**Hand-over after the visit to the soft-robotics laboratory**

They want a moth-shaped robot for open days and for filming. It shows a body growing its own light sensor: a precursor liquid soaks the body, and ultraviolet light from above turns a lit spot into a light-dependent resistor of 200 to 2,000 kilohms. It need not fly. They and partner laboratories will take about 10 a year. This is a premium product, and cost matters little beside a demonstration that works.

**What it must do**
- Draw the liquid from their 10 mL vial (21 mm across, 43 mm high) and fill both wings within 3 minutes. The passages must stand a pressure difference of 0.2 bar.
- Offer two or more sensor spots on each wing and one on the body.
- Blink a lamp on each wing from that wing's own sensor, even with the bench supply off.
- Fold both wings upward from flat, by at least 75 degrees within 10 seconds, when the body's sensor calls for it. If power fails, they must lie flat again within 30 seconds.

**Where it works**
- Indoors, under a lamp hood. Everything, with the wings in any position, must fit in 260 mm wide, 150 mm deep and 220 mm high.
- At most 250 g with its stand, without the vial.
- The bench supply gives 5 V through leads with 1.5 mm pins. The robot may draw 9 W.
- Students will swap the leads and load faulty programs. Neither may damage it.

**Handling**
- The liquid stains and sets. The wetted part of whatever moves it must be easy to renew, and so must a wing whose sensors are used up.
- The moth must come off its stand without tools, and tilt toward lamp or camera.
- The stand should disappear against a black backdrop.

# The design

## What the hood and the vial leave me

A span of 235 mm leaves 25 mm of the hood's width. Folded wings stand about 114 mm above the moth's origin, so I set that origin 79 mm above the bench: 193 mm in all. Below it there is room for hanging tubes and the 43 mm vial.

Each wing covers about 90 cm², some 81 of them core. With a 0.3 mm liquid layer, a quarter of it solid, it holds about 1.8 mL, and the veins bring that to 2.2 mL. Both wings take 4.4 mL from the vial.

## Choices that shape the moth

| Question | Chosen | Rejected, and why |
|---|---|---|
| Wing | Printed in one piece with a porous core | Two bonded films: over two hundred small supports would each need a sound bond |
| Liquid drive | Peristaltic pump at the far end, sucking | Pump at the inlet: a leak would spray staining liquid over the boards, whereas suction draws air in |
| Folding | Heated nickel-titanium wire | Geared servo: with power off, the wing must drive it backwards through its gears |
| Return | Spring and weight | Weight alone: it gives almost nothing near 88 degrees |

## A wing that fills before it drains

The sheet is 1.0 mm thick: 0.2 floor, 0.3 core, 0.5 roof. The floor is the moth's back, so the lamp shines through the thin side. The inlet vein follows the leading edge and the outlet vein opens at the hind lobe. The core's strands run along the span, which slows the liquid's way rearward. A solid wall about 1.5 mm wide separates the outlet vein's straight run from the core.

Under 0.2 bar, a 6 mm open strip of floor sees 0.02 × 6² / (2 × 0.2²) = 9 MPa, a fifth of PETG's yield of about 45.

Each wing has three sensor sites and the thorax one. A site is two 0.03 mm gold wires, 7.5 mm apart, laid on the floor while the print pauses after its second layer.

## Lifting a wing with wire

A filled wing weighs about 14.7 g, centred some 47 mm from its hinge: 6.8 N mm when level. The dry wing gives 5.8.

- **Wire:** eight coils of 0.45 mm wire stand round the hinge pin. Their plastic modulus is 8 × 0.45³ / 6 = 0.12 mm³. At an estimated 165 MPa hot, they give 20 N mm.
- **Strain:** one and a half turns at 1.8 mm radius are 17 mm long. The stroke strains them by 0.225 × 1.54 / 17 = 2 per cent. Lying level, they are bent 130 degrees from their set shape, or 3 per cent; how many folds they last is to be tested.
- **Spring:** 5.3 N mm per radian, preloaded by 70 degrees, gives 6.5 N mm level and 14.6 raised.
- **Lifting:** spring and filled wing ask 15.5 N mm at most, near 50 degrees. The wire has 1.3 times that, before friction in the hinge.
- **Opening:** cold wire resists with up to 90 MPa × 0.12 = 11 N mm. Spring and dry wing press with about 12 at the least, before friction in the hinge. This margin is thin.

The hinge is a 2.5 mm glass-fibre pin in two eyes of the neck. Heels on the wing plate meet the neck's keel when level, and the wing's back meets a ledge at 88 degrees. The plate is phenolic laminate and keeps the hot wire off the PETG wing.

## Pumping with only a tube wetted

Three rollers reach 5.5 mm from the shaft, in a race of 6.2 mm radius. With 0.05 mm of bearing play, the tube's two 0.5 mm walls are pressed to 0.75 mm. About 20 microlitres a turn at 150 rpm gives 3 mL a minute, so the wings need 4.4 / 3 = 1.5 minutes, plus the tubes. The bought gear motor is rated at 8 N mm, which I expect to suffice, but the tube's drag must be measured.

The liquid runs from vial to head, thorax, inlet manifold, both wings side by side, outlet manifold, pump and back. Silicone loops cross the hinges, so no seal turns.

## Faults, leads and supply

Both wires in series are 3 ohms: 1.67 A and 8.3 W at 5 V. Pump and tail controller add 0.55 W.

The driver board on the pump's flank carries a 2 A fuse, a stop switch and transistors that block a reversed supply. A thermistor on the left wire opens the heater's line at 57 °C, whatever the program does. The supply leads are bonded in an eye of the strut, so a tug stops there. Each wing has its own controller, lamps and plug-in cell, so no electrical lead crosses a hinge except the actuator wire.

## A stand that tilts behind a drape

A crocodile clip grips the strut's tab, and two ribs key the tab on one jaw. Two 7 mm balls between link plates give the tilt. A hand-tight wing nut, say 100 N, puts 50 N on each ball. The eyes then hold 2 × 0.15 × 50 × 2.25 = 34 N mm, against 0.55 N × 30 mm = 17 N mm with the moth well aslant. A black felt drape on a mast covers one side of the stand up to 51 mm. The clip's jaw tips, about 60 mm up, the drape's own wire clip and one end of the base stay in view. Bare metal or grey paint would catch the lamp there, so both clips and the base are painted matt black. The cast-iron base weighs about 2,000 mm² × 8 mm × 7.2 g/cm³ = 115 g and lies under the moth's centre.

## Pieces for ten moths a year

No piece earns a moulding tool.

| Pieces | Material | Process and what it asks |
|---|---|---|
| Wings, abdomen | PETG | Filament print on the back, ribs up; hand pause for the gold |
| Head, strut, manifolds | PETG | Filament print; head on its back and drilled, strut flat so that it bends along its layers |
| Wing plates, centre strip | Phenolic laminate | Milled; routed |
| Counter-springs | Stainless spring steel 301 | Coiled wire |
| Pump housing, cover | PA12 | Powder print; race and motor pilot machined in one set-up |
| Rotor; rollers | Aluminium 6061-T6; acetal | Turned |
| Boards | FR4 | Etched, reflowed |
| Base | Cast iron | Sand cast, faced, reamed, painted matt black |
| Ball post, ball arm, mast | Free-cutting steel | Turned, nickel-plated |
| Link plates | Stainless spring steel 301 | Laser cut |
| Drape; its clip | Felt; stainless steel 304 | Formed; bent wire, painted matt black |

I buy the shape-set wires, hinge pins, motor, tubes, nipples, cells, crocodile clip and small screws.

## Building it and renewing it

1. Equip the wings with inserts, nipples, boards and cells.
2. Stand the springs in the neck and screw the centre strip below.
3. Slide the wired plates in from the sides and push the hinge pins in from the rear.
4. Lay the wings on their plates and drive two screws into each from below.
5. Glue on strut, abdomen and finished pump. Clip the moth in, fit the tubes and hang the drape.

A used wing comes off with two screws and two tube ends; its hinge and heater stay, but the controller and cell stuck on it go with it. The pump tube is reached through a cover with two screws.

## Against the brief

| Target | Verdict |
|---|---|
| 260 × 150 × 220 mm | Met with the moth set level: 235 × about 118 with wings flat, 193 high with wings raised. Nose down by 20 degrees, raised wings make it 115 × 0.94 + 121 × 0.34 = 149 deep, so the tilt needs a stop there, which the model lacks |
| 250 g | About 183 g estimated; to be weighed |
| Vial, filling in 3 minutes | 1.5 minutes plus tubes; even wetting to be tested |
| 0.2 bar | Stress is low; leak test on every print |
| Sensor spots | Met: three sites a wing, one of them wired at a time; one on the body |
| 200 to 2,000 kilohms | To be tested |
| Lamps without bench supply | Each wing has its own cell, controller and lamps; to be tested with a grown sensor |
| Fold 75 degrees in 10 s | 88 degrees; about 6 s estimated, to be tested, as is the call from the thorax sensor |
| Flat in 30 s | About 15 s estimated with the wire bare; to be tested with its covers on, under the lit lamp |
| 5 V, 9 W, 1.5 mm pins | Voltage and pins met; 8.9 W worked out, to be measured; wires under 2.96 ohms the pair need a series resistor |
| Swapped leads | Blocked by design; to be tested |
| Faulty program | Hardware cut-out; temperatures to be tested |
| Renewal, lift-off, tilt | Met; the ball joints' grip to be tested |
| Hidden stand | Missed in part: jaw tips, the drape's wire clip and one end of the base show beside the drape; matt black paint dims them, but how much the camera still sees is to be tested, and the drape must grow to cover them |
| Cost | Not costed |

Weak spots that stay open:
- The opening margin is only about 12 against 11 N mm, and hinge friction takes some of that. If a wing sticks, its spring needs more preload, at the cost of lift.
- The coils may reach 118 °C and the plate under the wing 70 °C, close to where PETG softens. Both are estimates. At each hinge, one of the neck's two PETG eyes stands only 0.5 mm from the nearest coil: its temperature must be worked out, and a shield added if it softens. Coils that hot burn fingers, which I do not accept: before any moth goes out, covers that stay cool enough to touch must keep hands off all the hot wire, yet let a screwdriver through to the wing's screws between its runs. They slow its cooling, so plate temperature and the 30 s return must first be tested with them on. Safety to the touch is missed until then: the covers' shape, which must clear coils and tubes through the wing's 88 degrees, their material and their air gap have still to be worked out, and the model lacks them.
- The pump's 0.25 mm squeeze may stray by 0.15 mm, so rollers must be picked to suit each race and tube.
- Folded wings clear the abdomen by about 0.4 mm; where a print rubs, its shoulders must be narrowed.
- The wings cannot fold separately, as their wires share one circuit; the brief asks only for both.

design.py (build123d, millimetres) builds the pieces and their assembly, and ends with product, the parts list, where each made piece names the folder of its shop programs. Its other words: bodies: what moves as one, the first standing still; joins: how the copies of a body hold; joints: a tree, each at 0 in the pose drawn; flexible: thin and springy; stops: copies that meet at the end of a range; springs: their two ends; cables: drawn only; order: each copy with the way it comes from, and how far; show: about six seconds of the product at work; beside: lies by the product; prop: only held or worked on; flexes: a piece that bends as the hinge; slings: cloth or cord fast to two bodies; in_place: wound, tied or threaded where it sits; yearly: how many are made in a year; spec: the ratings, loads, sizes and flows of such a product; drives: what moves each axis; tools: tool points with their payload. Part 1 of 2:

FILE: design.py
"""Moth robot that grows its own light sensor, on its bench stand beside the precursor vial."""
import functools
import math

from build123d import *


LOW = (Align.CENTER, Align.CENTER, Align.MIN)
HIGH = (Align.CENTER, Align.CENTER, Align.MAX)

# The moth's frame: x forward, y to its left, z = 0 in the wings' backs
MOTH_HEIGHT, MOTH_ROLL, MOTH_PITCH = 79, -4, -2

# Vascular sheet, from the back down: floor, porous core, and the whole thickness with the roof
FLOOR, CORE, SHEET = 0.2, 0.3, 1.0
BORDER = 1.4  # sealed edge round the core
RIM_W, RIM_H = 2.2, 1.2
VEIN_W, VEIN_H = 1.0, 1.4
RIB_W, RIB_H, RIB_IN = 3.0, 3.4, 0.5
FOOT_W, FOOT_H = 0.5, 1.5  # the rib's wider root
STRAND_W, STRAND_L = 0.9, 7.5  # a quarter of the core, in strands two beads wide
STRAND_PITCH, STRAND_STEP, PIER_L = 3.0, 9.0, 1.6
DAM_W = 4  # from the edge: shuts the outlet vein's straight run off from the core
SEAM_W, SEAM_DEEP = 0.6, 0.2
VEIN_IN = RIB_IN + (RIB_W - VEIN_W) / 2
SPIGOT_ROOT, SPIGOT_TIP, SPIGOT_L, SPIGOT_BORE = 3.2, 2.6, 3.0, 1.0
NIPPLE_D, NIPPLE_L, NIPPLE_BORE, BARB_D, BARB_L = 1.4, 6, 0.9, 1.7, 1.4  # inside the tubes' ends
NIPPLE_HOLE, NIPPLE_SEAT = 1.6, 3.3

# Wing, drawn as the left one
ROOT_Y, ROOT_FRONT, ROOT_REAR = 7.3, 6.5, -9
LEAD_MID, WING_TIP = (40, 53.5), (45, 117.5)
OUTER_MID, NOTCH = (12, 111), (-17, 91.5)
HIND_MID, HIND_CORNER = (-55.5, 79.5), (-59, 20)
OUTLET_END_Y = 53.5
WING_INLET, WING_OUTLET = (9.4, 12.4), (-10.4, 9.7)
PAD_H, PAD_L, PAD_Y, PAD_R = 2.5, 17, 16.5, 1.5
SITES = [(-6, 30, 0), (-49.5, 32, 0), (31.5, 104, 180)]  # first contact of each pair, and the way its wire runs
SITE_GAP, BOSS_D, BOSS_H = 7.5, 4.4, 1.4
CONTACT_D, CONTACT_L = 1.2, 0.6
GOLD_D, GOLD_L = 0.03, 12

# Wing joint, drawn as the left one: eight nitinol coils and the counter-spring stand in a row on one pin
HINGE_Y, HINGE_Z, STROKE = 4.7, -0.5, [0, 88]
HINGE_D, HINGE_BORE = 2.5, 2.6
LUG_X, LUG_T, LUG_R = (-8.8, 13.9), 1.8, 2.25  # the neck's two eyes for the pin
LONG_LUG_T = 4.5  # the right rear eye has neither post nor skull to lean on, so it runs on along the strut
HINGE_L = LUG_X[1] - LUG_X[0] + LUG_T
WIRE_D, WIRE_BEND, COIL_R, COIL_TURNS, COIL_PITCH = 0.45, 1.0, 1.8, 1.5, 0.5
COIL_L = COIL_TURNS * COIL_PITCH
RUN_GAP, SCREW_GAP, RUN_END = 1.5, 2.7, 14.6
PLATE_SCREW_X, PLATE_SCREW_Y = 1.5 * RUN_GAP + SCREW_GAP / 2, 10.8
WIRE_X = sorted(side * x for side in (-1, 1) for x in (RUN_GAP / 2, 1.5 * RUN_GAP, 1.5 * RUN_GAP + SCREW_GAP, 2.5 * RUN_GAP + SCREW_GAP))
LEG_X = [x - COIL_L for x in WIRE_X]
INNER_Y, OUTER_Y = HINGE_Y - COIL_R, HINGE_Y + COIL_R
PLATE_T, PLATE_L, PLATE_IN, PLATE_OUT, PLATE_R = 0.8, 15, OUTER_Y + WIRE_BEND, 15.8, 0.6
PLATE_SCREWS = [(side * PLATE_SCREW_X, PLATE_SCREW_Y) for side in (-1, 1)]
RAIL_L, RAIL_OUT, RAIL_PLAY = 13, 8.3, 0.05  # the wing's root butts on the plate's rail, which shields it from the hot coils
KNUCKLE_X = [x - COIL_L / 2 for x, _ in PLATE_SCREWS]
KNUCKLE_T, KNUCKLE_TOP, KNUCKLE_ROOT, KNUCKLE_CHIN = 1.2, 1.6, 0.8, 3.9
HEEL_Y, HEEL_H = 1.3, 0.7  # with the wing level, the knuckles' heels rest under the keel
STOP_L, STOP_Z = 12, 3.5  # the folded wing's back meets a ledge on the neck
STOP_Y = HINGE_Y + (HINGE_Z + (STOP_Z - HINGE_Z) * math.cos(math.radians(STROKE[1]))) / math.sin(math.radians(STROKE[1]))
STRIP_L, STRIP_W, STRIP_T, STRIP_TOP, NOTCH_R = 24, 7.6, 1.5, -4.2, 0.6
STRIP_UNDER = STRIP_TOP - STRIP_T
POST_X, POST_D = 10, 3.6
SPRING_WIRE, SPRING_TURNS, SPRING_PITCH, SPRING_PRELOAD = 0.5, 10.25, 0.53, 70
SPRING_R, SPRING_X, SPRING_L = PAD_H + HINGE_Z - SPRING_WIRE / 2, 7.1, SPRING_TURNS * SPRING_PITCH
SPRING_LEGS = (9.5, 4.8)  # one lies on the wing plate, the other stands in a hole of the neck
SPRING_SEAT, SPRING_HOLE, SPRING_GROOVE = (SPRING_X + SPRING_L, HINGE_Y - SPRING_R), 0.6, 0.8
CRIMP_D, CRIMP_L = 1.5, 3
BEAD_D, BEAD_L, BEAD_Z, BEAD_HOLE = 1.0, 1.8, -1.6, 0.8  # the thermistor on the left wire, and the strip's hole for its lead

# Small screws, and the chamfers on turned and bored pieces
EDGE_BREAK, LEAD_IN = 0.2, 0.3
M14, M14_CLEAR, M14_PILOT = 1.4, 1.6, 1.1
INSERT_D, INSERT_HOLE = 2.3, 2.2  # melted into its hole

# Head, neck, abdomen and strut
BACK_Z, NECK_W, NECK_T, NECK_END = 4.5, 8, 2, -18
KEEL_W, KEEL_T = 4.4, BACK_Z - KNUCKLE_TOP
NAPE = [(10, NECK_W / 2), (13.5, 4.7), (16.5, 6.2)]  # the neck's blend into the head
HEAD_X, HEAD_R, HEAD_T = 19.5, 7.6, 3.2
HEAD_PORTS = HEAD_INLET, HEAD_OUTLET, HEAD_SPARE = (23, 0), (17.2, 4.2), (17.2, -4.2)
ANTENNA_ROOT, ANTENNA_TIP, ANTENNA_W, ANTENNA_T = (24.5, 3), (30, 6), 1.2, 1.4
ABDOMEN_SLOPE, ABDOMEN_GAP, ABDOMEN_T = 15, 0.1, 2.4
WAIST_L = 1.3  # as wide as the neck, so that the folded wings' rear edges clear the shoulders
ABDOMEN_SIDE = [(-ABDOMEN_GAP - WAIST_L, NECK_W / 2), (-5.5, 8.2), (-14, 10), (-26, 9.9), (-38, 8.3), (-47, 4.4), (-53.5, 0.5)]
PATCH_FRONT, PATCH_L, PATCH_W, VEIN_Y, THORAX_PORT_X = -12, 25.4, 13.4, 6, -8.3
THORAX_SEAMS = (PATCH_FRONT + 1.4, PATCH_FRONT - PATCH_L - 1.4)
THORAX_CONTACTS = [(-18 - k * SITE_GAP, 8.4) for k in (0, 1)]  # both wires lie between strands
STRUT_T, STRUT_X, STRUT_W, STRUT_TOP_W = 3.2, -14.7, 3.6, 5  # to bear a knock
TAB_START, TAB_R, KEY_W, KEY_H, KEY_PLAY = 7, 0.8, 1, 0.9, 0.1  # along the clip; two ribs on the tab's far face flank the jaw
EYE_Z, EYE_WALL, EYE_SLOT = -7, 0.9, 1.2  # the supply leads are bonded in an eye on the strut's far face
TENON_L, TENON_H, TENON_PLAY, REAR_TENON_X = 2.6, 1.2, 0.1, -4

# Pump: z runs backward along the motor's shaft from its face, y is up
PUMP_W, PUMP_FRONT, PUMP_FACE_X, PUMP_WALL = 15, -19.5, -30, 1.2
BULKHEAD, PUMP_REAR, COVER_T, PILOT_H = 2, 8.7, 1.2, 0.4
PILOT_PLAY, TUBE_NOTCH, BOSS_HOLE, SCREW_DEEP = 0.25, 1.6, 3.02, 4.8
RACE_R, CHAMBER_TOP = 6.2, 5.9  # the race and the motor's pilot are machined in one set-up
COVER_SCREWS = [(-5.8, -5.8), (5.8, -5.8)]
MOTOR_W, MOTOR_H, GEARBOX_L, CAN_L, MOTOR_SCREW_X, MOTOR_THREAD = 10, 8, 7, 11, 3.6, 2.4
SHAFT_D, SHAFT_FLAT, SHAFT_L, MOTOR_BOSS = 2, 0.7, 6, 3
ROTOR_D, ROTOR_T, ROTOR_Z, ROTOR_PLAY = 10.4, 2.2, 2.4, 0.03
ROLLERS, ROLLER_CIRCLE, ROLLER_D, ROLLER_L, ROLLER_Z = 3, 3.55, 3.9, 3.2, 4.8  # the tube's two walls, 1.0, are pressed to 0.75, the bore's play counted
PIN_D, PIN_L, PIN_Z, PIN_HOLE, ROLLER_BORE = 1.5, 5, 2.6, 1.5, 1.6
KNURL_D, KNURL_L = 1.6, 1.8  # over the ridges of the pins' knurl, for a drilled H11 hole
LEG_RISE, LEG_BEND = 1.5, 3

# Tubes, 1 x 2 silicone, and their manifolds
TUBE_D, TUBE_BORE, SLEEVE_WALL, SLEEVE_L = 2, 1, 0.38, 6
BAR_L, BAR_W = 20, 4.2
INLET_SPIGOTS, OUTLET_SPIGOTS = (-7.2, -2.6, 5.5), (-7.6, 0)

# Supply sockets, which hang on flexible leads and are held in the fingers for plugging
LEAD_D, SOCKET_ROOTS, SOCKET_HEADING, SOCKET_DROP = 1.0, [(8.3, 0.3, -12.9), (5.7, 2.5, -12.9)], 46, 33
SOCKET_W, SOCKET_LONG, SOCKET_GRIP = 2.6, 22, 4

# Boards, cells and their solder holes
BOARD_T, TAPE_W, TAPE_T = 0.8, 8, 1  # the tape holds the solder joints clear of the plastic
CONTROLLER_W, CONTROLLER_L, CONTROLLER_HOLE, CONTROLLER_TAPE = 11, 15, 0.6, (0, 0.5)
SENSE_PADS = [(-1, 6.3), (1, 6.3)]
POWER_PADS = [(-4, -6.3), (4, -6.3), (-4, -4.8), (4, -4.8)]  # plus, minus, wing signal, pump signal
DRIVER_L, DRIVER_W, DRIVER_HOLE, DRIVER_TAPES = 28, 14, 0.8, [(-6, 0), (9.6, 0)]
SUPPLY_PADS = [(-12.4, -2.4), (-12.4, -5)]
HEATER_PADS = [(-12.4, 1.8), (-12.4, 4.6)]
MOTOR_PADS = [(6, -5.5), (8.6, -5.5)]
THERMISTOR_PADS = [(4.5, -3.5), (2.5, -3.5)]
LINK_PADS = [(3.4, 5.65), (5.4, 5.65), (1.4, 5.65), (7.4, 5.65)]
STOP_SWITCH, SWITCH_PEG_D, SWITCH_PEGS = (11.6, 0), 0.9, [(0.33, -1.5), (0.33, 1.5)]  # at the rear edge; it slides down, toward the bench, to stop
WING_BOARD, WING_CELL, TAIL_BOARD_X = (-24.5, 30), (-41.5, 30), -44
CELL_W, CELL_L, CELL_T = 9, 10, 3
PLUG_W, PLUG_L, PLUG_H, PLUG_PITCH, PLUG_AT = 4.2, 4.3, 1.4, 1.2, (0, -4.8)  # JST ACH, two poles; the plug lifts out upward

# Stand: its frame is turned so that the drape hangs toward -y
STAND_TURN = 28
BASE_OUTLINE, BASE_R, BASE_T, BASE_DRAFT = [(-40, -23), (13, -23), (0, 32), (-28, 32)], 6, 8, 15
SEAT_D, SEAT_L, SEAT_PLAY = 4, 5, 0.05  # bonded with retaining compound
BALL_D, BALL_NECK, COLLAR_D, COLLAR_H, POST_H, ARM_L = 7, 3, 6, 1, 6.5, 13.5
LINK_L, LINK_W, LINK_T, LINK_EYE, LINK_HOLE, LINK_SCREW_L = 14, 9, 2, 4.5, 3.4, 14
LINK_GAP = math.sqrt(BALL_D**2 - LINK_EYE**2)
MAST_AT, MAST_D, MAST_H = (1, -16.5), 5, 42  # the idle arm that carries the drape
CLIP_AT, CLIP_LEAN = (-13, 0, -32), 8
CLIP_JAW, CLIP_TAPER, CLIP_TAIL, CLIP_W, CLIP_TIP_W, CLIP_H, CLIP_T, CLIP_BITE = 13.5, 2.5, 12, 7.4, 4, 3.8, 0.35, 0.04
BARREL_Z, BARREL_L, THUMB_X, THUMB_D = -1.8, 9.5, -8, 9
ARM_START = -CLIP_TAIL - 1
VIAL_AT, VIAL_D, VIAL_H, VIAL_WALL, VIAL_LIP, LIQUID_TOP = (31, 0), 21, 43, 0.9, 22.4, 35

# Drape: radii round the mast at these bearings, level by level; the hem stands out below a slanted line
DRAPE_T, DRAPE_BACK, DRAPE_LEFT, DRAPE_TOP = 1, -13, -20, 51
HEM_OUT, HEM_Z, HEM_SLOPE, DRAPE_STEP = 2, 9, 14, 2
DRAPE_BEARINGS = [170, 195, 220, 245, 260, 271, 284, 302, 325, 350, 25, 90, 135]
DRAPE_ROWS = [
    (-16, [32, 27, 16, 11.5, 11, 11.5, 12.5, 17, 24, 12.6, 12.6, 10, 21]),
    (3, [28.5, 23, 14, 10.5, 10, 10.5, 12.6, 16.5, 21.5, 12.6, 12.6, 9.8, 19]),
    (11, [26.5, 20.5, 13, 9.8, 9.4, 11, 14.4, 14.6, 20.5, 13.2, 13.2, 9.5, 17.5]),
    (19, [23, 17.5, 11.8, 9, 9.2, 12.6, 13.6, 12.2, 17.5, 13.2, 13, 9, 15]),
    (27, [18, 14.4, 10.2, 8.1, 8.4, 12, 12.5, 10.5, 12, 12, 12.2, 8.2, 12.4]),
    (35, [13.2, 11, 8.5, 7.2, 7.3, 9.7, 10.7, 9.2, 10, 11, 11.1, 7.3, 9.7]),
    (42, [8.9, 7.9, 6.7, 6, 6.2, 7.2, 7.9, 7.8, 8.7, 9.6, 9.5, 6.2, 7.2]),
    (47, [5.9, 5.5, 5.1, 4.9, 5, 5.1, 5.5, 5.9, 6.6, 7.2, 7, 5.1, 5.3]),
    (DRAPE_TOP, [3.2] * len(DRAPE_BEARINGS)),
]
PIN_WIRE, PIN_AT, PIN_TURN, PIN_LEAN = 1.0, (-21.3, -19.9), -30, 19
PIN_POST = [("feed", 3), ("bend", 90, 1.2), ("feed", 2.8), ("bend", -90, 1.2)]
PIN_LOOP = [("feed", 7), ("bend", -180, 3.5), ("feed", 0.5), ("bend", -45, 3.5), ("feed", 0.8), ("bend", 45, 3), ("feed", 6.3)]
GROOVE_W, GROOVE_L, GROOVE_X, GROOVE_DEEP = 1.5, 9.5, -5.2, 0.6

# Frames
MOTH = Pos(0, 0, MOTH_HEIGHT) * Rot(MOTH_ROLL, MOTH_PITCH, 0)
SIDES = {"left": 1, "right": -1}
HALF = {"left": MOTH, "right": MOTH * Rot(0, 0, 180)}  # plate, wire and spring serve both sides, turned round
TAIL = Pos(NECK_END, 0, BACK_Z) * Rot(0, -ABDOMEN_SLOPE, 0)
PUMP = TAIL * Plane((PUMP_FACE_X, 0, -RIB_H - PUMP_W / 2), (0, -1, 0), (-1, 0, 0)).location
DRIVER = PUMP * Plane((-PUMP_W / 2 - TAPE_T, 0, (PUMP_FRONT + PUMP_REAR) / 2), (0, 0, 1), (-1, 0, 0)).location
TAIL_BOARD = TAIL * Pos(TAIL_BOARD_X, 0, TAPE_T) * Rot(0, 0, -90)
BOARD = {name: Pos(WING_BOARD[0], s * WING_BOARD[1], TAPE_T) * Rot(0, 0, -90) for name, s in SIDES.items()}
CELL = {name: Pos(WING_CELL[0], s * WING_CELL[1], 0) * Rot(0, 0, -90) for name, s in SIDES.items()}
TAPES = [*(board * Pos(*CONTROLLER_TAPE) for board in (*BOARD.values(), TAIL_BOARD)), *(DRIVER * Pos(*p) for p in DRIVER_TAPES)]
SOCKETS = [Pos(root) * Rot(0, 0, SOCKET_HEADING) * Rot(0, 90 + SOCKET_DROP, 0) for root in SOCKET_ROOTS]
BEAD = Pos(LEG_X[4], INNER_Y - BEAD_D / 2, BEAD_Z)
INLET = Pos(-2.4, -8.2, -26.7) * Rot(0, -55, 0)
OUTLET = Pos(-15.5, -10.5, -45.2) * Rot(0, 12, 0)
JAWS = Pos(CLIP_AT) * Rot(0, -90 - CLIP_LEAN, 0) * Rot(90, 0, 0)
CLIP = MOTH * JAWS
ARM = CLIP * Pos(ARM_START, 0, BARREL_Z) * Rot(0, -90, 0)
STAND = Rot(0, 0, STAND_TURN)
UPPER_BALL = (STAND.inverse() * ARM * Pos(0, 0, ARM_L)).position
LINK_SLOPE = math.degrees(math.asin((UPPER_BALL.Z - BASE_T - POST_H) / LINK_L))
POST_AT = (UPPER_BALL.X, UPPER_BALL.Y + LINK_L * math.cos(math.radians(LINK_SLOPE)))
LINK = STAND * Pos(UPPER_BALL) * Rot(-LINK_SLOPE, 0, 0) * Pos(0, LINK_L / 2, 0) * Plane.YZ.location
DRAPE_CLIP = Pos(*PIN_AT, BASE_T - GROOVE_DEEP + PIN_WIRE / 2) * Rot(0, 0, PIN_TURN)
DOWN = Rot(180, 0, 0)


def spot(frame, *point):
    return (frame * Pos(*point)).position


def heading(frame, *vector):
    return spot(frame, *vector) - frame.position


# Shared features
def spigot():
    """The cone on z = 0 that holds a hose nipple."""
    with BuildPart() as part:
        Cone(SPIGOT_ROOT / 2, SPIGOT_TIP / 2, SPIGOT_L, align=LOW)
    return part.part


def port_bore(depth):
    """The nipple's seat, and the bore that goes on for depth below the cone's root."""
    with BuildPart() as bore:
        with Locations((0, 0, SPIGOT_L)):
            Cylinder(NIPPLE_HOLE / 2, NIPPLE_SEAT, align=HIGH)
            Cylinder(SPIGOT_BORE / 2, SPIGOT_L + depth, align=HIGH)
    return bore.part


def wire_along(path, d, bore=0):
    """Round wire or tube along a path."""
    with BuildPart() as part:
        with BuildSketch(Plane(path @ 0, z_dir=path % 0)):
            Circle(d / 2)
            if bore:
                Circle(bore / 2, mode=Mode.SUBTRACT)
        sweep(path=path)
    return part.part


def bent_path(steps, start, way):
    """Feeds and bends in the XZ plane; a positive bend turns from +x toward +z."""
    edges, at, way = [], Vector(start), Vector(way)
    for kind, size, *radius in steps:
        if kind == "feed":
            edges.append(Edge.make_line(at, at + way * size))
        else:
            centre = at + way.rotate(Axis.Y, -math.copysign(90, size)) * radius[0]
            edges.append(Edge.make_three_point_arc(at, *(centre + (at - centre).rotate(Axis.Y, -size * f) for f in (0.5, 1))))
            way = way.rotate(Axis.Y, -size)
        at = edges[-1] @ 1
    return Wire(edges)


# Wings
@functools.cache
def wing_plan(inset=0.0):
    """The wing's outline, drawn in by inset."""
    with BuildSketch() as plan:
        with BuildLine():
            ThreePointArc((ROOT_FRONT, ROOT_Y), LEAD_MID, WING_TIP)
            ThreePointArc(WING_TIP, OUTER_MID, NOTCH)
            ThreePointArc(NOTCH, HIND_MID, HIND_CORNER)
            Polyline(HIND_CORNER, (ROOT_REAR, ROOT_Y), (ROOT_FRONT, ROOT_Y))
        make_face()
        if inset:
            offset(amount=-inset, mode=Mode.REPLACE)
    return plan.sketch


def vein_plan(outer, inner, short):
    """The bands of the inlet and the outlet vein, between two distances from the edge; their ends stop short by that much."""
    lead = Edge.make_three_point_arc((ROOT_FRONT, ROOT_Y), LEAD_MID, WING_TIP)
    root = PLATE_L / 2 + 0.2 + short
    with BuildSketch() as inlet:
        with Locations(lead.arc_center):
            Circle(lead.radius - outer)
            Circle(lead.radius - inner, mode=Mode.SUBTRACT)
        add(wing_plan(min(outer, RIB_IN + short) - 0.01), mode=Mode.INTERSECT)
        with Locations((root, 0)):
            Rectangle(60, 130, align=Align.MIN, mode=Mode.INTERSECT)
    with BuildSketch() as outlet:
        add(wing_plan(outer))
        add(wing_plan(inner), mode=Mode.SUBTRACT)
        with Locations((-root, OUTLET_END_Y - short)):
            Rectangle(80, 60, align=Align.MAX, mode=Mode.INTERSECT)
    return inlet.faces() + outlet.faces()


def wing_contacts():
    return [(x - k * SITE_GAP, y, turn) for x, y, turn in SITES for k in (0, 1)]


def core_plan():
    """The room that the liquid fills. Its strands run along the span and the outlet vein opens only at the hind lobe,
    so the front crosses the whole wing from the leading edge before it reaches the outlet. Each gold wire lies in a lane between two strands."""
    ribs, contacts = vein_plan(RIB_IN, RIB_IN + RIB_W + FOOT_W, 0), [(x, y) for x, y, _ in wing_contacts()]
    line = wing_plan(VEIN_IN + VEIN_W + PIER_L / 2 - 0.1).face().outer_wire()
    count = int(line.length / STRAND_PITCH)
    piers = [Plane(line @ (k / count), line % (k / count), (0, 0, 1)) for k in range(count)]
    with BuildSketch() as room:
        add(wing_plan(BORDER))
        RectangleRounded(PAD_L, 2 * PAD_Y, PAD_R, mode=Mode.SUBTRACT)
        SlotArc(Edge.make_line((ROOT_REAR, ROOT_Y), HIND_CORNER), 2 * DAM_W + 0.1, mode=Mode.SUBTRACT)
        with Locations(*contacts):
            Circle(BOSS_D / 2 - 0.5, mode=Mode.SUBTRACT)
        with Locations(*[end.center() for vein in vein_plan(VEIN_IN, VEIN_IN + VEIN_W, 1) for end in vein.edges().sort_by(SortBy.LENGTH)[:2]]):
            Circle(RIB_W / 2, mode=Mode.SUBTRACT)  # solid under the veins' ends
        with Locations(*[pier.location for pier in piers if any(rib.is_inside(pier.origin) for rib in ribs)]):
            Rectangle(STRAND_W, PIER_L, mode=Mode.SUBTRACT)  # short strands that carry the veins' inner walls
    with BuildSketch() as clear:
        add(wing_plan(VEIN_IN + VEIN_W + PIER_L + STRAND_W))
        Rectangle(PAD_L + 2 * STRAND_W, 2 * (PAD_Y + STRAND_W), mode=Mode.SUBTRACT)
        with Locations(*contacts):
            Circle(BOSS_D / 2 + 0.5, mode=Mode.SUBTRACT)
    face, strands, box = room.faces().sort_by(SortBy.AREA)[-1], [], clear.sketch.bounding_box()
    for row in range(math.ceil(box.min.X / STRAND_PITCH), math.floor(box.max.X / STRAND_PITCH)):
        x = (row + 0.25) * STRAND_PITCH
        for span in (clear.face() & Edge.make_line((x, 0), (x, WING_TIP[1]))).edges():
            low, high = sorted(end.Y for end in span.vertices())
            for k in range(math.ceil(WING_TIP[1] / STRAND_STEP)):
                middle = (k + row % 2 / 2) * STRAND_STEP
                start, end = max(low, middle - STRAND_L / 2), min(high, middle + STRAND_L / 2)
                if end - start > PIER_L:
                    strands.append(Pos(x, (start + end) / 2) * Wire.make_rect(STRAND_W, end - start))
    return Face(face.outer_wire(), [*face.inner_wires(), *strands])


@functools.cache
def make_left_wing():
    ports = [Pos(*p, -RIB_H) * DOWN for p in (WING_INLET, WING_OUTLET)]
    down = (0, 0, -1)
    with BuildPart() as wing:
        extrude(wing_plan(), RIM_H, down)
        extrude(Pos(0, 0, -SHEET) * wing_plan(RIM_W), RIM_H, down, mode=Mode.SUBTRACT)
        extrude(vein_plan(RIB_IN, RIB_IN + RIB_W + FOOT_W, 0), FOOT_H, down)
        extrude(vein_plan(RIB_IN, RIB_IN + RIB_W, 0), RIB_H, down)
        with BuildSketch():  # root pad
            RectangleRounded(PAD_L, 2 * PAD_Y, PAD_R)
            add(wing_plan(), mode=Mode.INTERSECT)
        extrude(amount=PAD_H, dir=down)
        with Locations(*[Pos(x, y, -SHEET) * DOWN for x, y, _ in wing_contacts()]):
            Cone(BOSS_D / 2, BOSS_D / 4, BOSS_H - SHEET, align=LOW)
        with Locations(*ports):
            add(spigot())
            add(port_bore(RIB_H - FLOOR - CORE), mode=Mode.SUBTRACT)
        extrude([Pos(0, 0, -FLOOR) * f for f in vein_plan(VEIN_IN, VEIN_IN + VEIN_W, 1)], CORE + VEIN_H, down, mode=Mode.SUBTRACT)
        Box(PLATE_L + 0.4, 2 * (RAIL_OUT + RAIL_PLAY), 2 * RIB_H + 1, mode=Mode.SUBTRACT)  # seat for the plate's rail
        with Locations(*[(side * SPRING_X, HINGE_Y, -PAD_H) for side in (-1, 1)]):  # groove for the counter-spring's leg, at either end
            Box(SPRING_GROOVE, SPRING_LEGS[0] + 0.5, SPRING_WIRE + 0.1, align=(Align.CENTER, Align.MIN, Align.MIN), mode=Mode.SUBTRACT)
        with Locations(*PLATE_SCREWS):
            Cylinder(INSERT_HOLE / 2, PAD_H, align=HIGH, mode=Mode.SUBTRACT)
        with Locations(*[(x, y) for x, y, _ in wing_contacts()]):
            Cylinder(CONTACT_D / 2, CONTACT_L, align=HIGH, mode=Mode.SUBTRACT)
        extrude(Pos(0, 0, -FLOOR) * core_plan(), CORE, down, mode=Mode.SUBTRACT)
    return wing.part


def make_right_wing():
    with BuildPart() as wing:
        mirror(make_left_wing(), Plane.XZ)
    return wing.part


def make_electrode():
    """A gold wire on the core's floor, and the silver contact that brings it out on the back."""
    with BuildPart() as electrode:
        Cylinder(CONTACT_D / 2 - 0.02, CONTACT_L, align=HIGH)
        Cone(CONTACT_D, CONTACT_D / 2, 0.3, align=LOW)
        with Locations(Pos(0, 0, -FLOOR - GOLD_D / 2) * Rot(-90, 0, 0)):
            Cylinder(GOLD_D / 2, GOLD_L, align=LOW)
    return electrode.part


# Wing joint
def knuckle_outline():
    """The section of the wing plate's knuckles and rail, as y and z over the plate's upper face: from the underside round the heel to the rail's back."""
    top, rail_top = PAD_H + KNUCKLE_TOP, PAD_H - (RAIL_OUT - PLATE_IN)
    return [(KNUCKLE_CHIN, -PLATE_T), (HEEL_Y, top - HEEL_H), (HEEL_Y, top), (PLATE_IN - KNUCKLE_TOP, top), (RAIL_OUT, rail_top)]


def plate_plan():
    with BuildSketch() as plan:
        with Locations((0, PLATE_IN)):
            Rectangle(PLATE_L, PLATE_OUT - PLATE_IN, align=(Align.CENTER, Align.MIN))
        fillet(plan.vertices(), PLATE_R)
        with Locations(*[(x, HEEL_Y) for x in KNUCKLE_X]):
            Rectangle(KNUCKLE_T, PLATE_IN - HEEL_Y, align=(Align.CENTER, Align.MIN))
        fillet([v for v in plan.vertices() if abs(v.Y - PLATE_IN) < 0.01 and abs(v.X) < RAIL_L / 2], KNUCKLE_ROOT)
    return plan.sketch


def make_wing_plate():
    with BuildPart() as plate:
        with BuildSketch(Plane.YZ):
            with BuildLine():
                Polyline(*knuckle_outline(), (RAIL_OUT, -PLATE_T), close=True)
            make_face()
        extrude(amount=RAIL_L / 2, both=True)
        with Locations((0, PLATE_IN)):
            Box(PLATE_L, PLATE_OUT - PLATE_IN, PLATE_T, align=(Align.CENTER, Align.MIN, Align.MAX))
        extrude(plate_plan(), 2 * PAD_H, both=True, mode=Mode.INTERSECT)
        with Locations(Pos(0, HINGE_Y, PAD_H + HINGE_Z) * Rot(0, 90, 0)):
            Cylinder(HINGE_BORE / 2, PLATE_L, mode=Mode.SUBTRACT)
        with Locations(*PLATE_SCREWS):
            Hole(M14_CLEAR / 2)
    return plate.part


def strip_holes():
    """Diameter and places of the centre strip's holes."""
    return {BEAD_HOLE: [(0, 0)], M14_CLEAR: [(-POST_X, 0), (POST_X, 0)]}


def make_centre_strip():
    """The nitinol's legs slide sideways into the open notches and bear on their floors; its loops hook under the teeth between."""
    with BuildPart() as strip:
        with BuildSketch():
            RectangleRounded(STRIP_L, STRIP_W, 2.5)
            for side in (-1, 1):
                for first, last in (LEG_X[:2], LEG_X[2:6:3], LEG_X[6:]):
                    with Locations((side * (first + last) / 2, side * (INNER_Y - WIRE_D / 2 + STRIP_W / 2))):
                        RectangleRounded(last - first + 2 * NOTCH_R, STRIP_W, NOTCH_R, mode=Mode.SUBTRACT)
            for d, places in strip_holes().items():
                with Locations(*places):
                    Circle(d / 2, mode=Mode.SUBTRACT)
        extrude(amount=-STRIP_T)
    return strip.part


def nitinol_path():
    """One wire in eight runs: up past the strip, one and a half turns round the pin, and out under the plate."""
    run_z, loop_z, tail, halves = -PAD_H - PLATE_T - WIRE_D / 2, STRIP_UNDER - 0.3, 1.4, round(2 * COIL_TURNS)
    arm = [("feed", HINGE_Z - run_z - WIRE_BEND), ("bend", 90, WIRE_BEND), ("feed", RUN_END - PLATE_IN)]
    edges = []
    for leg, x in zip(LEG_X, WIRE_X):
        turns = [(leg + k * COIL_PITCH / 2, (INNER_Y, OUTER_Y)[k % 2], HINGE_Z) for k in range(halves + 1)]
        edges.append(Edge.make_line((leg, INNER_Y, loop_z - tail * (leg in (LEG_X[0], LEG_X[-1]))), turns[0]))
        edges += [Edge.make_tangent_arc(turns[k], (0, 0, (-1) ** k), turns[k + 1]) for k in range(halves)]
        edges += (Pos(x, 0, 0) * Rot(0, 0, 90) * bent_path(arm, (OUTER_Y, 0, HINGE_Z), (0, 0, -1))).edges()
    for a, b in zip(WIRE_X[::2], WIRE_X[1::2]):
        edges.append(Edge.make_three_point_arc((a, RUN_END, run_z), ((a + b) / 2, RUN_END + (b - a) / 2, run_z), (b, RUN_END, run_z)))
    for a, b in zip(LEG_X[1::2], LEG_X[2::2]):
        edges.append(Edge.make_three_point_arc((a, INNER_Y, loop_z), ((a + b) / 2, INNER_Y, loop_z - (b - a) / 2), (b, INNER_Y, loop_z)))
    return Wire(edges)


def make_nitinol_wire():
    """Bought ready-formed: bent hot on a former, shape-set at 500 C and coated afterwards, so its bends carry no strain.
    Its set shape has the runs 130 degrees up; only the coils are bent cold, to bring them level."""
    return wire_along(nitinol_path(), WIRE_D)


def make_hinge_pin():
    with BuildPart() as pin:
        Cylinder(HINGE_D / 2, HINGE_L, align=LOW)
        chamfer(pin.edges().filter_by(GeomType.CIRCLE), LEAD_IN)
    return pin.part


def make_counter_spring():
    """A torsion coil along x, on the hinge pin. Its long leg presses the wing plate down; fitting winds it up by its preload, and lifting the wing winds it tighter."""
    coil = Edge.make_helix(SPRING_PITCH, SPRING_L, SPRING_R, lefthand=True).moved(Plane((0, 0, 0), (0, 0, -1), (1, 0, 0)).location)
    with BuildPart() as spring:
        with BuildSketch(Plane(coil @ 0, z_dir=coil % 0)):
            Circle(SPRING_WIRE / 2)
        sweep(path=coil, is_frenet=True)
        for end, way, leg in zip((coil @ 0, coil @ 1), (Vector(0, 1, 0), Vector(0, 0, 1)), SPRING_LEGS):
            add(wire_along(Edge.make_line(end - way * 0.1, end + way * leg), SPRING_WIRE + 0.02))
    return spring.part


def make_crimp_sleeve():
    with BuildPart() as sleeve:
        Cylinder(CRIMP_D / 2, CRIMP_L, align=HIGH)
        Cylinder(WIRE_D / 2, CRIMP_L, align=HIGH, mode=Mode.SUBTRACT)
    return sleeve.part


def make_thermistor():
    """The bead in its drop of thermal epoxy, which lies round one side of the wire."""
    with BuildPart() as bead:
        Cylinder(BEAD_D / 2, BEAD_L)
        fillet(bead.edges().filter_by(GeomType.CIRCLE), EDGE_BREAK)
        with Locations((0, BEAD_D / 2)):
            Cylinder(WIRE_D / 2 + 0.02, BEAD_L, mode=Mode.SUBTRACT)
    return bead.part


def make_supply_socket():
    """Sleeved crimp socket for a 1.5 mm pin; the lead enters at z = 0."""
    with BuildPart() as socket:
        with BuildSketch():
            RectangleRounded(SOCKET_W, SOCKET_W, 0.4)
        extrude(amount=SOCKET_LONG)
        with BuildSketch(Plane.XY.offset(SOCKET_LONG * 0.38)):  # the seam between crimp and contact
            Rectangle(2 * SOCKET_W, 2 * SOCKET_W)
            RectangleRounded(SOCKET_W - 0.5, SOCKET_W - 0.5, 0.3, mode=Mode.SUBTRACT)
        extrude(amount=0.5, mode=Mode.SUBTRACT)
        Cylinder(LEAD_D / 2, SOCKET_GRIP, align=LOW, mode=Mode.SUBTRACT)
        with Locations((0, 0, SOCKET_LONG)):
            CounterSinkHole(0.75, 1.0, 10, 90)
    return socket.part


# Head, abdomen and strut
def hinge_lug(web_y, length):
    """An eye for the left hinge pin, hanging from the neck's edge on a web that reaches in to web_y; it starts at x = 0, and is drawn in the moth's frame."""
    top, foot = BACK_Z - NECK_T + 0.5, HINGE_Z - 0.5
    with BuildPart() as lug:
        with BuildSketch(Plane.YZ):
            with BuildLine():
                Polyline((web_y, top), (web_y, foot), (NECK_W / 2, foot), (NECK_W / 2, top), close=True)
            make_face()
            with Locations((HINGE_Y, HINGE_Z)):
                Circle(LUG_R)
                Circle(HINGE_BORE / 2, mode=Mode.SUBTRACT)
        extrude(amount=length)
    return lug.part


def make_head():
    """Head, antennae and neck, with the V channel inside, the posts for the centre strip, and each hinge's eyes and stops; z = 0 is its back."""
    post_l, roof = BACK_Z - STRIP_TOP, (HEAD_T - VEIN_H) / 2
    with BuildPart() as head:
        with BuildSketch() as skull:
            with Locations((HEAD_X, 0)):
                RegularPolygon(HEAD_R, 6, rotation=30)
            fillet(skull.vertices(), 4)
        extrude(amount=-HEAD_T)
        with BuildSketch():
            with Locations((NECK_END, 0)):
                Rectangle(HEAD_X - NECK_END, NECK_W, align=(Align.MIN, Align.CENTER))
            with BuildLine():
                for side in (-1, 1):
                    ThreePointArc(*[(x, side * y) for x, y in NAPE])
                for x, y in (NAPE[0], NAPE[-1]):
                    Line((x, -y), (x, y))
            make_face()
        extrude(amount=-NECK_T)
        Box(STOP_L, 2 * STOP_Y, BACK_Z - STOP_Z, align=HIGH)
        for turn, far_t in ((0, LUG_T), (180, LONG_LUG_T)):  # the near eyes' webs run into the posts; the long eye is bonded to the strut's flank with the tenon
            for x, web_y, length in zip(LUG_X, (0, STRUT_T / 2 + TENON_PLAY), (LUG_T, far_t)):
                with Locations(Rot(0, 0, turn) * Pos(x - LUG_T / 2, 0, -BACK_Z)):
                    add(hinge_lug(web_y, length))
        with Locations((-POST_X, 0, 0)):
            Box(HEAD_X - HEAD_R + 1.5 + POST_X, KEEL_W, KEEL_T, align=(Align.MIN, Align.CENTER, Align.MAX))
        with BuildSketch():
            for side in (-1, 1):
                SlotArc(Edge.make_line(*[(x, side * y) for x, y in (ANTENNA_ROOT, ANTENNA_TIP)]), ANTENNA_W)
        extrude(amount=ANTENNA_T, dir=(0, 0, -1))
        with Locations((-POST_X, 0), (POST_X, 0)):
            Cylinder(POST_D / 2, post_l, align=HIGH)
            Cylinder(M14_PILOT / 2, post_l, align=HIGH, mode=Mode.SUBTRACT)
        with Locations(*[(side * SPRING_SEAT[0], side * SPRING_SEAT[1]) for side in (-1, 1)]):
            Cylinder(SPRING_HOLE / 2, HEAD_T, align=HIGH, mode=Mode.SUBTRACT)
        with Locations(*[Pos(*p, -HEAD_T) * DOWN for p in HEAD_PORTS]):
            add(spigot())
            add(port_bore(roof + 0.5), mode=Mode.SUBTRACT)
        with BuildSketch(Plane.XY.offset(-roof)):
            for end in (HEAD_OUTLET, HEAD_SPARE):
                SlotArc(Edge.make_line(HEAD_INLET, end), VEIN_W + 0.1)
        extrude(amount=VEIN_H, dir=(0, 0, -1), mode=Mode.SUBTRACT)
        with Locations((STRUT_X, 0)):  # the strut's tenon comes through
            Box(TENON_L + 2 * TENON_PLAY, STRUT_T + 2 * TENON_PLAY, HEAD_T, align=HIGH, mode=Mode.SUBTRACT)
    return head.part


def make_abdomen():
    """The sloping plate with the thorax patch between two veins; z = 0 is its back."""
    rear = PATCH_FRONT - PATCH_L
    ports = [Pos(THORAX_PORT_X, s * VEIN_Y, -RIB_H) * DOWN for s in (-1, 1)]
    ahead = (Align.MIN, Align.CENTER, Align.MAX)
    with BuildPart() as abdomen:
        with BuildSketch():
            with BuildLine():
                for side in (-1, 1):
                    Spline(*[(x, side * y) for x, y in ABDOMEN_SIDE])
                for x, y in (ABDOMEN_SIDE[0], ABDOMEN_SIDE[-1]):
                    Line((x, -y), (x, y))
            make_face()
            with Locations((-ABDOMEN_GAP, 0)):
                Rectangle(WAIST_L, NECK_W, align=(Align.MAX, Align.CENTER))
        extrude(amount=ABDOMEN_T, dir=(0, 0, -1))
        with Locations((rear, 0, -SHEET)):  # the patch is one sheet thick
            Box(PATCH_L, 2 * VEIN_Y - RIB_W, ABDOMEN_T, align=ahead, mode=Mode.SUBTRACT)
        with Locations(*[(rear - 1, s * VEIN_Y, 0) for s in (-1, 1)]):
            Box(THORAX_PORT_X - rear + 2.5, RIB_W, RIB_H, align=ahead)
        with Locations(*ports):
            add(spigot())
            add(port_bore(RIB_H - 1), mode=Mode.SUBTRACT)
        with Locations(*[(rear, s * VEIN_Y, -FLOOR - CORE) for s in (-1, 1)]):
            Box(THORAX_PORT_X - rear + 0.6, VEIN_W + 0.02, VEIN_H, align=ahead, mode=Mode.SUBTRACT)
        with BuildSketch(Plane.XY.offset(-FLOOR)):
            with Locations((rear + PATCH_L / 2, 0)):
                Rectangle(PATCH_L, PATCH_W)
                with GridLocations(STRAND_PITCH, 0, 8, 1):
                    Rectangle(STRAND_W, 2 * VEIN_Y - VEIN_W + 0.2, mode=Mode.SUBTRACT)
        extrude(amount=-CORE, mode=Mode.SUBTRACT)
        with Locations(*[(x, 0) for x in THORAX_SEAMS]):
            Box(SEAM_W, 4 * PATCH_W, SEAM_DEEP, align=HIGH, mode=Mode.SUBTRACT)
        with Locations(*THORAX_CONTACTS):
            Cylinder(CONTACT_D / 2, CONTACT_L, align=HIGH, mode=Mode.SUBTRACT)
        with Locations((REAR_TENON_X, 0, -ABDOMEN_T)):  # mortise for the strut
            Box(TENON_L + 2 * TENON_PLAY, STRUT_T + 2 * TENON_PLAY, TENON_H + TENON_PLAY, align=LOW, mode=Mode.SUBTRACT)
        with Locations(Rot(0, ABDOMEN_SLOPE, 0) * Pos(-ABDOMEN_GAP, 0, 0)):  # mitre toward the neck
            Box(4, 20, 20, align=(Align.MIN, Align.CENTER, Align.CENTER), mode=Mode.SUBTRACT)
    return abdomen.part


def jaw_side(along, side, margin):
    """A point beside the clip's wider jaw, as x and z of the moth's frame."""
    half = (CLIP_W + (CLIP_TIP_W - CLIP_W) * (along - CLIP_TAPER) / (CLIP_JAW - CLIP_TAPER)) / 2
    return tuple(spot(JAWS, along, side * (half + margin), 0))[::2]


def make_strut():
    """Joins neck and abdomen by two tenons, and ends in a tab that is wider than the clip's jaws and keyed on one of them; drawn in the moth's frame."""
    under = lambda x, up=0: tuple(spot(TAIL, x, 0, up - ABDOMEN_T))[::2]
    neck, half, rib, far_face = BACK_Z - NECK_T, TENON_L / 2, TAB_START + TAB_R + 0.2, Plane.XZ.offset(-STRUT_T / 2)
    rear = [under(REAR_TENON_X + x, up) for x, up in ((half, 0), (half, TENON_H), (-half, TENON_H), (-half, 0), (-half - 1, 0), (-half - 1, -2))]
    tab = sorted([[jaw_side(along, side, KEY_PLAY + KEY_W) for along in (CLIP_JAW, TAB_START)] for side in (-1, 1)])
    with BuildPart() as strut:
        with BuildSketch(Plane.XZ) as flank:
            with BuildLine():
                Polyline((STRUT_X + STRUT_TOP_W / 2, neck), (STRUT_X + half, neck), (STRUT_X + half, BACK_Z), (STRUT_X - half, BACK_Z), (STRUT_X - half, neck),
                         (NECK_END + 0.7, neck), under(0), *rear, (STRUT_X - STRUT_W / 2, -4), (STRUT_X - STRUT_W / 2, -9),
                         *tab[0], *tab[1][::-1], (STRUT_X + STRUT_W / 2, -9), (STRUT_X + STRUT_W / 2, -2), close=True)
            make_face()
            fillet(flank.vertices().sort_by(Axis.Y)[:2], TAB_R)
        extrude(amount=STRUT_T / 2, both=True)
        for side in (-1, 1):
            with BuildSketch(far_face):
                with BuildLine():
                    Polyline(*[jaw_side(along, side, KEY_PLAY + out) for along, out in ((rib, 0), (CLIP_JAW, 0), (CLIP_JAW, KEY_W), (rib, KEY_W))], close=True)
                make_face()
            extrude(amount=KEY_H, dir=(0, 1, 0))
        with Locations((STRUT_X, STRUT_T / 2, EYE_Z)):
            Box(STRUT_W, EYE_SLOT + EYE_WALL, 2 * (EYE_SLOT + EYE_WALL), align=(Align.CENTER, Align.MIN, Align.CENTER))
            Box(STRUT_W, EYE_SLOT, 2 * EYE_SLOT, align=(Align.CENTER, Align.MIN, Align.CENTER), mode=Mode.SUBTRACT)
    return strut.part


# Pump
def chamber_plan(play=0.0):
    with BuildSketch() as plan:
        Circle(RACE_R - play)
        Rectangle(2 * (RACE_R - play), 2 * RACE_R, align=(Align.CENTER, Align.MIN))
        with Locations((0, CHAMBER_TOP - play)):
            Rectangle(PUMP_W, PUMP_W, align=(Align.CENTER, Align.MIN), mode=Mode.SUBTRACT)
    return plan.sketch


def make_pump_housing():
    inside = PUMP_W - 2 * PUMP_WALL
    with BuildPart() as housing:
        with BuildSketch(Plane.XY.offset(PUMP_FRONT)):
            RectangleRounded(PUMP_W, PUMP_W, 0.4)
        extrude(amount=PUMP_REAR - PUMP_FRONT)
        with BuildSketch():  # seam between the pump's head and its drive
            Rectangle(PUMP_W + 1, PUMP_W + 1)
            RectangleRounded(PUMP_W - 2 * SEAM_DEEP, PUMP_W - 2 * SEAM_DEEP, 0.4, mode=Mode.SUBTRACT)
        extrude(amount=SEAM_W, mode=Mode.SUBTRACT)
        with Locations((0, PUMP_W / 2 - SEAM_DEEP, PUMP_FACE_X - PATCH_FRONT + 0.2)):  # key between the abdomen's veins
            Box(2 * VEIN_Y - RIB_W - 0.3, 1.2 + SEAM_DEEP, PATCH_L - 0.4, align=(Align.CENTER, Align.MIN, Align.MIN))
        Box(inside, inside, -PUMP_FRONT, align=HIGH, mode=Mode.SUBTRACT)
        with Locations((0, -inside / 2, -GEARBOX_L - 1)):  # the motor's can lies open below
            Box(inside, 2 * PUMP_WALL + 1, -PUMP_FRONT, align=HIGH, mode=Mode.SUBTRACT)
        extrude(Pos(0, 0, BULKHEAD) * chamber_plan(), PUMP_REAR - BULKHEAD, (0, 0, 1), mode=Mode.SUBTRACT)
        Cylinder(BOSS_HOLE / 2, BULKHEAD, align=LOW, mode=Mode.SUBTRACT)
        with Locations((-MOTOR_SCREW_X, 0, BULKHEAD), (MOTOR_SCREW_X, 0, BULKHEAD)):
            CounterBoreHole(M14_CLEAR / 2, 1.15, 0.8, BULKHEAD)
        with Locations(*[(x, y, PUMP_REAR) for x, y in COVER_SCREWS]):
            Hole(M14_PILOT / 2, SCREW_DEEP)
    return housing.part


def make_pump_cover():
    """z = 0 is the face that seats on the housing; the two notches pinch the tube's legs so that it cannot creep."""
    with BuildPart() as cover:
        with BuildSketch():
            RectangleRounded(PUMP_W, PUMP_W, 0.4)
        extrude(amount=COVER_T)
        extrude(chamber_plan(PILOT_PLAY), PILOT_H, (0, 0, -1))
        with BuildSketch():
            with Locations(*[(s * (RACE_R - TUBE_D / 2), PUMP_W / 2) for s in (-1, 1)]):
                SlotOverall(PUMP_W - 3, TUBE_NOTCH, rotation=90)
            with Locations(*COVER_SCREWS):
                Circle(M14_CLEAR / 2)
        extrude(amount=COVER_T, both=True, mode=Mode.SUBTRACT)
    return cover.part


def make_gear_motor():
    with BuildPart() as motor:
        Box(MOTOR_W, MOTOR_H, GEARBOX_L, align=HIGH)
        with Locations((0, 0, -GEARBOX_L / 2 - 0.4)):  # open between the gearbox's plates
            Box(MOTOR_W - 3, MOTOR_H, GEARBOX_L - 2.8, mode=Mode.SUBTRACT)
        with Locations((-1.2, -1, -GEARBOX_L + 0.5)):
            Cylinder(2.2, 2.4, align=LOW)
        with BuildSketch(Plane.XY.offset(-GEARBOX_L)):
            Circle(MOTOR_W / 2)
            Rectangle(MOTOR_W + 1, MOTOR_H, mode=Mode.INTERSECT)
        extrude(amount=-CAN_L)
        with Locations(*[(x, 0, -GEARBOX_L - CAN_L) for x in (-3, 3)]):
            Box(0.3, 1.2, 1.2, align=HIGH)
        Cylinder(MOTOR_BOSS / 2, 0.6, align=LOW)
        Cylinder(SHAFT_D / 2 + 0.03, 4, mode=Mode.SUBTRACT)
        with Locations((-MOTOR_SCREW_X, 0), (MOTOR_SCREW_X, 0)):
            Cylinder(M14 / 2, MOTOR_THREAD, align=HIGH, mode=Mode.SUBTRACT)
    return motor.part


def make_motor_shaft():
    with BuildPart() as shaft:
        with Locations((0, 0, -3.4)):
            Cylinder(SHAFT_D / 2, SHAFT_L + 3.4, align=LOW)
            Cylinder(2.6, 1.4, align=LOW)  # last gear
        with Locations((0, SHAFT_FLAT, ROTOR_Z)):
            Box(SHAFT_D, SHAFT_D, SHAFT_L, align=(Align.CENTER, Align.MIN, Align.MIN), mode=Mode.SUBTRACT)
    return shaft.part


ROLLER_PLACES = [Rot(0, 0, 30 + k * 360 / ROLLERS) * Pos(ROLLER_CIRCLE, 0, 0) for k in range(ROLLERS)]


def make_rotor():
    with BuildPart() as rotor:
        Cylinder(ROTOR_D / 2, ROTOR_T, align=LOW)
        chamfer(rotor.edges().group_by(Axis.Z)[-1], EDGE_BREAK)
        with BuildSketch():  # slides on the motor's 2 mm D shaft, down to the flat's shoulder
            Circle((SHAFT_D + ROTOR_PLAY) / 2)
            with Locations((0, SHAFT_FLAT + ROTOR_PLAY / 2)):
                Rectangle(SHAFT_D * 2, SHAFT_D, align=(Align.CENTER, Align.MIN), mode=Mode.SUBTRACT)
            with Locations(*ROLLER_PLACES):
                Circle(PIN_HOLE / 2)
        extrude(amount=ROTOR_T, mode=Mode.SUBTRACT)
    return rotor.part


def make_roller():
    with BuildPart() as roller:
        Cylinder(ROLLER_D / 2, ROLLER_L, align=LOW)
        chamfer(roller.edges().group_by(Axis.Z)[-1], EDGE_BREAK)
        Cylinder(ROLLER_BORE / 2, ROLLER_L, align=LOW, mode=Mode.SUBTRACT)
    return roller.part


def make_roller_pin():
    with BuildPart() as pin:
        Cylinder(PIN_D / 2, PIN_L, align=LOW)
        chamfer(pin.edges().filter_by(GeomType.CIRCLE), 0.15)
        with Locations((0, 0, 0.15)):
            Cylinder(KNURL_D / 2, KNURL_L, align=LOW)
    return pin.part


# Manifolds and tubes
def manifold(spigots, channel_end):
    """A bar along x with a channel inside, spigots on z = 0 and a seat for a nipple in its +x end."""
    start = spigots[0] - 0.6
    with BuildPart() as bar:
        Box(BAR_L, BAR_W, BAR_W, align=HIGH)
        chamfer(bar.edges().filter_by(Axis.X), 0.3)
        with Locations(*[(x, 0) for x in spigots]):
            add(spigot())
            add(port_bore(BAR_W / 2), mode=Mode.SUBTRACT)
        with Locations((start, 0, -BAR_W / 2)):
            Box(channel_end - start, VEIN_W + 0.1, VEIN_H, align=(Align.MIN, Align.CENTER, Align.CENTER), mode=Mode.SUBTRACT)
        with Locations(Pos(BAR_L / 2, 0, -BAR_W / 2) * Rot(0, 90, 0)):
            Hole(NIPPLE_HOLE / 2, NIPPLE_SEAT)
    return bar.part


def make_inlet_manifold():
    return manifold(INLET_SPIGOTS, INLET_SPIGOTS[-1] + 0.6)  # its end seat is blind and shuts the head's spare port


def make_outlet_manifold():
    return manifold(OUTLET_SPIGOTS, BAR_L / 2 - 1)


def head_port(x, y):
    return Pos(x, y, BACK_Z - HEAD_T) * DOWN


def wing_port(place, side):
    return Pos(place[0], side * place[1], -RIB_H) * DOWN


def thorax_port(side):
    return TAIL * Pos(THORAX_PORT_X, side * VEIN_Y, -RIB_H) * DOWN


def end_socket(bar):
    return bar * Pos(BAR_L / 2 - SPIGOT_L, 0, -BAR_W / 2) * Rot(0, 90, 0)


def pump_leg(side):
    return PUMP * Pos(side * (RACE_R - TUBE_D / 2), LEG_RISE + LEG_BEND, ROLLER_Z + ROLLER_L / 2 + LEG_BEND - SLEEVE_L)

# Every port, with the piece that holds its nipple
PORTS = [
    *[("Head-1", head_port(x, y)) for x, y in HEAD_PORTS],
    *[("Abdomen-1", thorax_port(s)) for s in SIDES.values()],
    *[(f"{name.title()} wing-1", wing_port(place, s)) for name, s in SIDES.items() for place in (WING_INLET, WING_OUTLET)],
    *[("Inlet manifold-1", port) for port in (*(INLET * Pos(x, 0, 0) for x in INLET_SPIGOTS), end_socket(INLET))],
    *[("Outlet manifold-1", port) for port in (*(OUTLET * Pos(x, 0, 0) for x in OUTLET_SPIGOTS), end_socket(OUTLET))],
]

# Each run, in the moth's frame: the port it leaves, its way, and the port it reaches; None is an open end
# The wings' tubes bow out sideways, and are still slack with the wings folded; both open ends hang deep in the vial
RUNS = {
    "dip": (head_port(*HEAD_INLET), [(23.2, 0.5, -20), (23.5, 1.5, -35), (23, 3, -57), (22.5, 4.5, -76)], None),
    "feed": (head_port(*HEAD_OUTLET), [(14.5, 8, -10), (9.5, 13.5, -15), (6, 15, -22), (2.5, 13.5, -29), (-5, 9.5, -34), (-14, 7.5, -31.5), (-21, 2.5, -22.5), (-22.5, -4, -13.5)], thorax_port(-1)),
    "spare": (head_port(*HEAD_SPARE), [(16.5, -4.6, -8), (14, -6, -12.5), (9.5, -7.5, -15)], end_socket(INLET)),
    "thorax": (thorax_port(1), [(-20.5, 6, -10.5), (-14, 5, -11), (-9, 0, -12), (-7, -6, -14.5)], INLET * Pos(INLET_SPIGOTS[2], 0, 0)),
    "right in": (wing_port(WING_INLET, -1), [(8, -21, -15.5), (5.5, -25, -17), (-1.5, -26, -18), (-7, -21.5, -19), (-14, -9, -23.5)], INLET * Pos(INLET_SPIGOTS[0], 0, 0)),
    "left in": (wing_port(WING_INLET, 1), [(8, 11, -13), (2, 3.5, -12), (0.5, -12, -20), (0, -13, -21), (-10.5, -8.5, -23)], INLET * Pos(INLET_SPIGOTS[1], 0, 0)),
    "right out": (wing_port(WING_OUTLET, -1), [(-8.5, -13, -15), (-5.5, -20, -20.5), (-7.5, -25, -29.5), (-14, -20.5, -32), (-18.5, -15, -32)], OUTLET * Pos(OUTLET_SPIGOTS[0], 0, 0)),
    "left out": (wing_port(WING_OUTLET, 1), [(-14.5, 13.5, -15), (-26, 18, -11), (-44, 20, -8.5), (-57, 21, -11.5), (-58.5, 17.5, -19), (-49, 14, -23), (-36, 12, -24), (-24, 11.5, -24), (-13, 12, -30),
                                            (-6, 11, -39), (0.5, 4, -47), (2, -6, -51)], end_socket(OUTLET)),
    "pump in": (pump_leg(-1), [(-61, 4, -14), (-61, 2.5, -20), (-54, 0.5, -25.5), (-41.5, -2, -30), (-27, -5, -32.5), (-17.5, -8.5, -33.5)], OUTLET * Pos(OUTLET_SPIGOTS[1], 0, 0)),
    "pump out": (pump_leg(1), [(-61.5, -4.5, -13.5), (-60.5, -4, -20), (-57, -3, -26), (-48.5, 3, -34), (-39, 9, -35.5), (-27.5, 14.5, -31.5), (-14.5, 16, -26), (-1, 11.5, -25), (11, 8.5, -27), (20, 8, -31),
                               (26.5, 6.5, -35.5), (31.5, 4.5, -42.5), (33.5, 4, -52), (33, 4.5, -68)], None),
}


@functools.cache
def run_path(name):
    """The free length of a run, from sleeve to sleeve: two tangent arcs from each point of its way to the next."""
    start, way, end = RUNS[name]
    points = [spot(start, 0, 0, SLEEVE_L), *map(Vector, way)] + ([spot(end, 0, 0, SLEEVE_L)] if end else [])
    ways = [heading(start, 0, 0, 1), *(((b - a).normalized() * (c - b).length + (c - b).normalized() * (b - a).length).normalized() for a, b, c in zip(points, points[1:], points[2:]))]
    ways.append(heading(end, 0, 0, -1) if end else (2 * (points[-1] - points[-2]).normalized() - ways[-1]).normalized())
    arcs = []
    for a, b, u, v in zip(points, points[1:], ways, ways[1:]):
        along, square = (b - a).dot(u + v), (b - a).length ** 2
        reach = square / (along + math.sqrt(along**2 + 2 * (1 - u.dot(v)) * square))
        middle = (a + b + (u - v) * reach) / 2
        arcs += [Edge.make_tangent_arc(a, u, middle), Edge.make_tangent_arc(middle, b - a - (u + v) * reach, b)]
    return Wire(arcs)


def make_nipple():
    r, bore = NIPPLE_D / 2, NIPPLE_BORE / 2
    with BuildPart() as nipple:
        with BuildSketch(Plane.XZ):
            with BuildLine():
                Polyline((bore, 0), (r, 0), (r, NIPPLE_L - BARB_L), (BARB_D / 2, NIPPLE_L - BARB_L), (r - 0.1, NIPPLE_L), (bore, NIPPLE_L), close=True)
            make_face()
        revolve(axis=Axis.Z)
    return nipple.part


def sleeve():
    """A tube's end, stretched over a nipple and its barb."""
    tip, r, barb, bore = SPIGOT_L - NIPPLE_SEAT + NIPPLE_L, NIPPLE_D / 2 - 0.02, BARB_D / 2 - 0.02, TUBE_BORE / 2 - 0.03
    start, top = SPIGOT_L + 0.1, SLEEVE_L + 0.1
    with BuildPart() as end:
        with BuildSketch(Plane.XZ):
            with BuildLine():
                Polyline((r, start), (r + SLEEVE_WALL, start), (barb + SLEEVE_WALL, tip - BARB_L), (TUBE_D / 2 + 0.03, top), (bore, top), (bore, tip + 0.1),
                         (r - 0.1, tip), (barb, tip - BARB_L), (r, tip - BARB_L - 0.05), close=True)
            make_face()
        revolve(axis=Axis.Z)
    return end.part


def tube(name):
    start, _, end = RUNS[name]
    with BuildPart() as hose:
        add(wire_along(run_path(name), TUBE_D, TUBE_BORE))
        add(start * sleeve())
        if end:
            add(end * sleeve())
    return hose.part


def make_dip_tube():
    return tube("dip")


def make_feed_tube():
    return tube("feed")


def make_spare_tube():
    return tube("spare")


def make_thorax_tube():
    return tube("thorax")


def make_right_inlet_tube():
    return tube("right in")


def make_left_inlet_tube():
    return tube("left in")


def make_right_outlet_tube():
    return tube("right out")


def make_left_outlet_tube():
    return tube("left out")


def make_pump_tube():
    """One length from the outlet manifold, round the pump's race and back into the vial."""
    r, z = RACE_R - TUBE_D / 2, ROLLER_Z + ROLLER_L / 2
    edges = [Edge.make_three_point_arc((-r, 0, z), (0, -r, z), (r, 0, z))]
    for x in (-r, r):
        edges += (Pos(x, 0, z) * Rot(0, 0, 90) * bent_path([("feed", LEG_RISE), ("bend", 90, LEG_BEND)], (0, 0, 0), (1, 0, 0))).edges()
    with BuildPart() as hose:
        add(wire_along(Wire([*(PUMP * e for e in edges), *run_path("pump in").edges(), *run_path("pump out").edges()]), TUBE_D, TUBE_BORE))
        add(RUNS["pump in"][2] * sleeve())
    return hose.part


# Boards and cells
def bare_board(w, h, d, holes):
    with BuildPart() as board:
        with BuildSketch():
            Rectangle(w, h)
            with Locations(*holes):
                Circle(d / 2, mode=Mode.SUBTRACT)
        extrude(amount=BOARD_T)
    return board.part


def make_controller_board():
    return bare_board(CONTROLLER_W, CONTROLLER_L, CONTROLLER_HOLE, SENSE_PADS + POWER_PADS)


def make_driver_board():
    with BuildPart() as board:
        add(bare_board(DRIVER_L, DRIVER_W, DRIVER_HOLE, SUPPLY_PADS + HEATER_PADS + MOTOR_PADS + THERMISTOR_PADS + LINK_PADS))
        with Locations(STOP_SWITCH), Locations(*SWITCH_PEGS):
            Cylinder(SWITCH_PEG_D / 2, BOARD_T, align=LOW, mode=Mode.SUBTRACT)
    return board.part
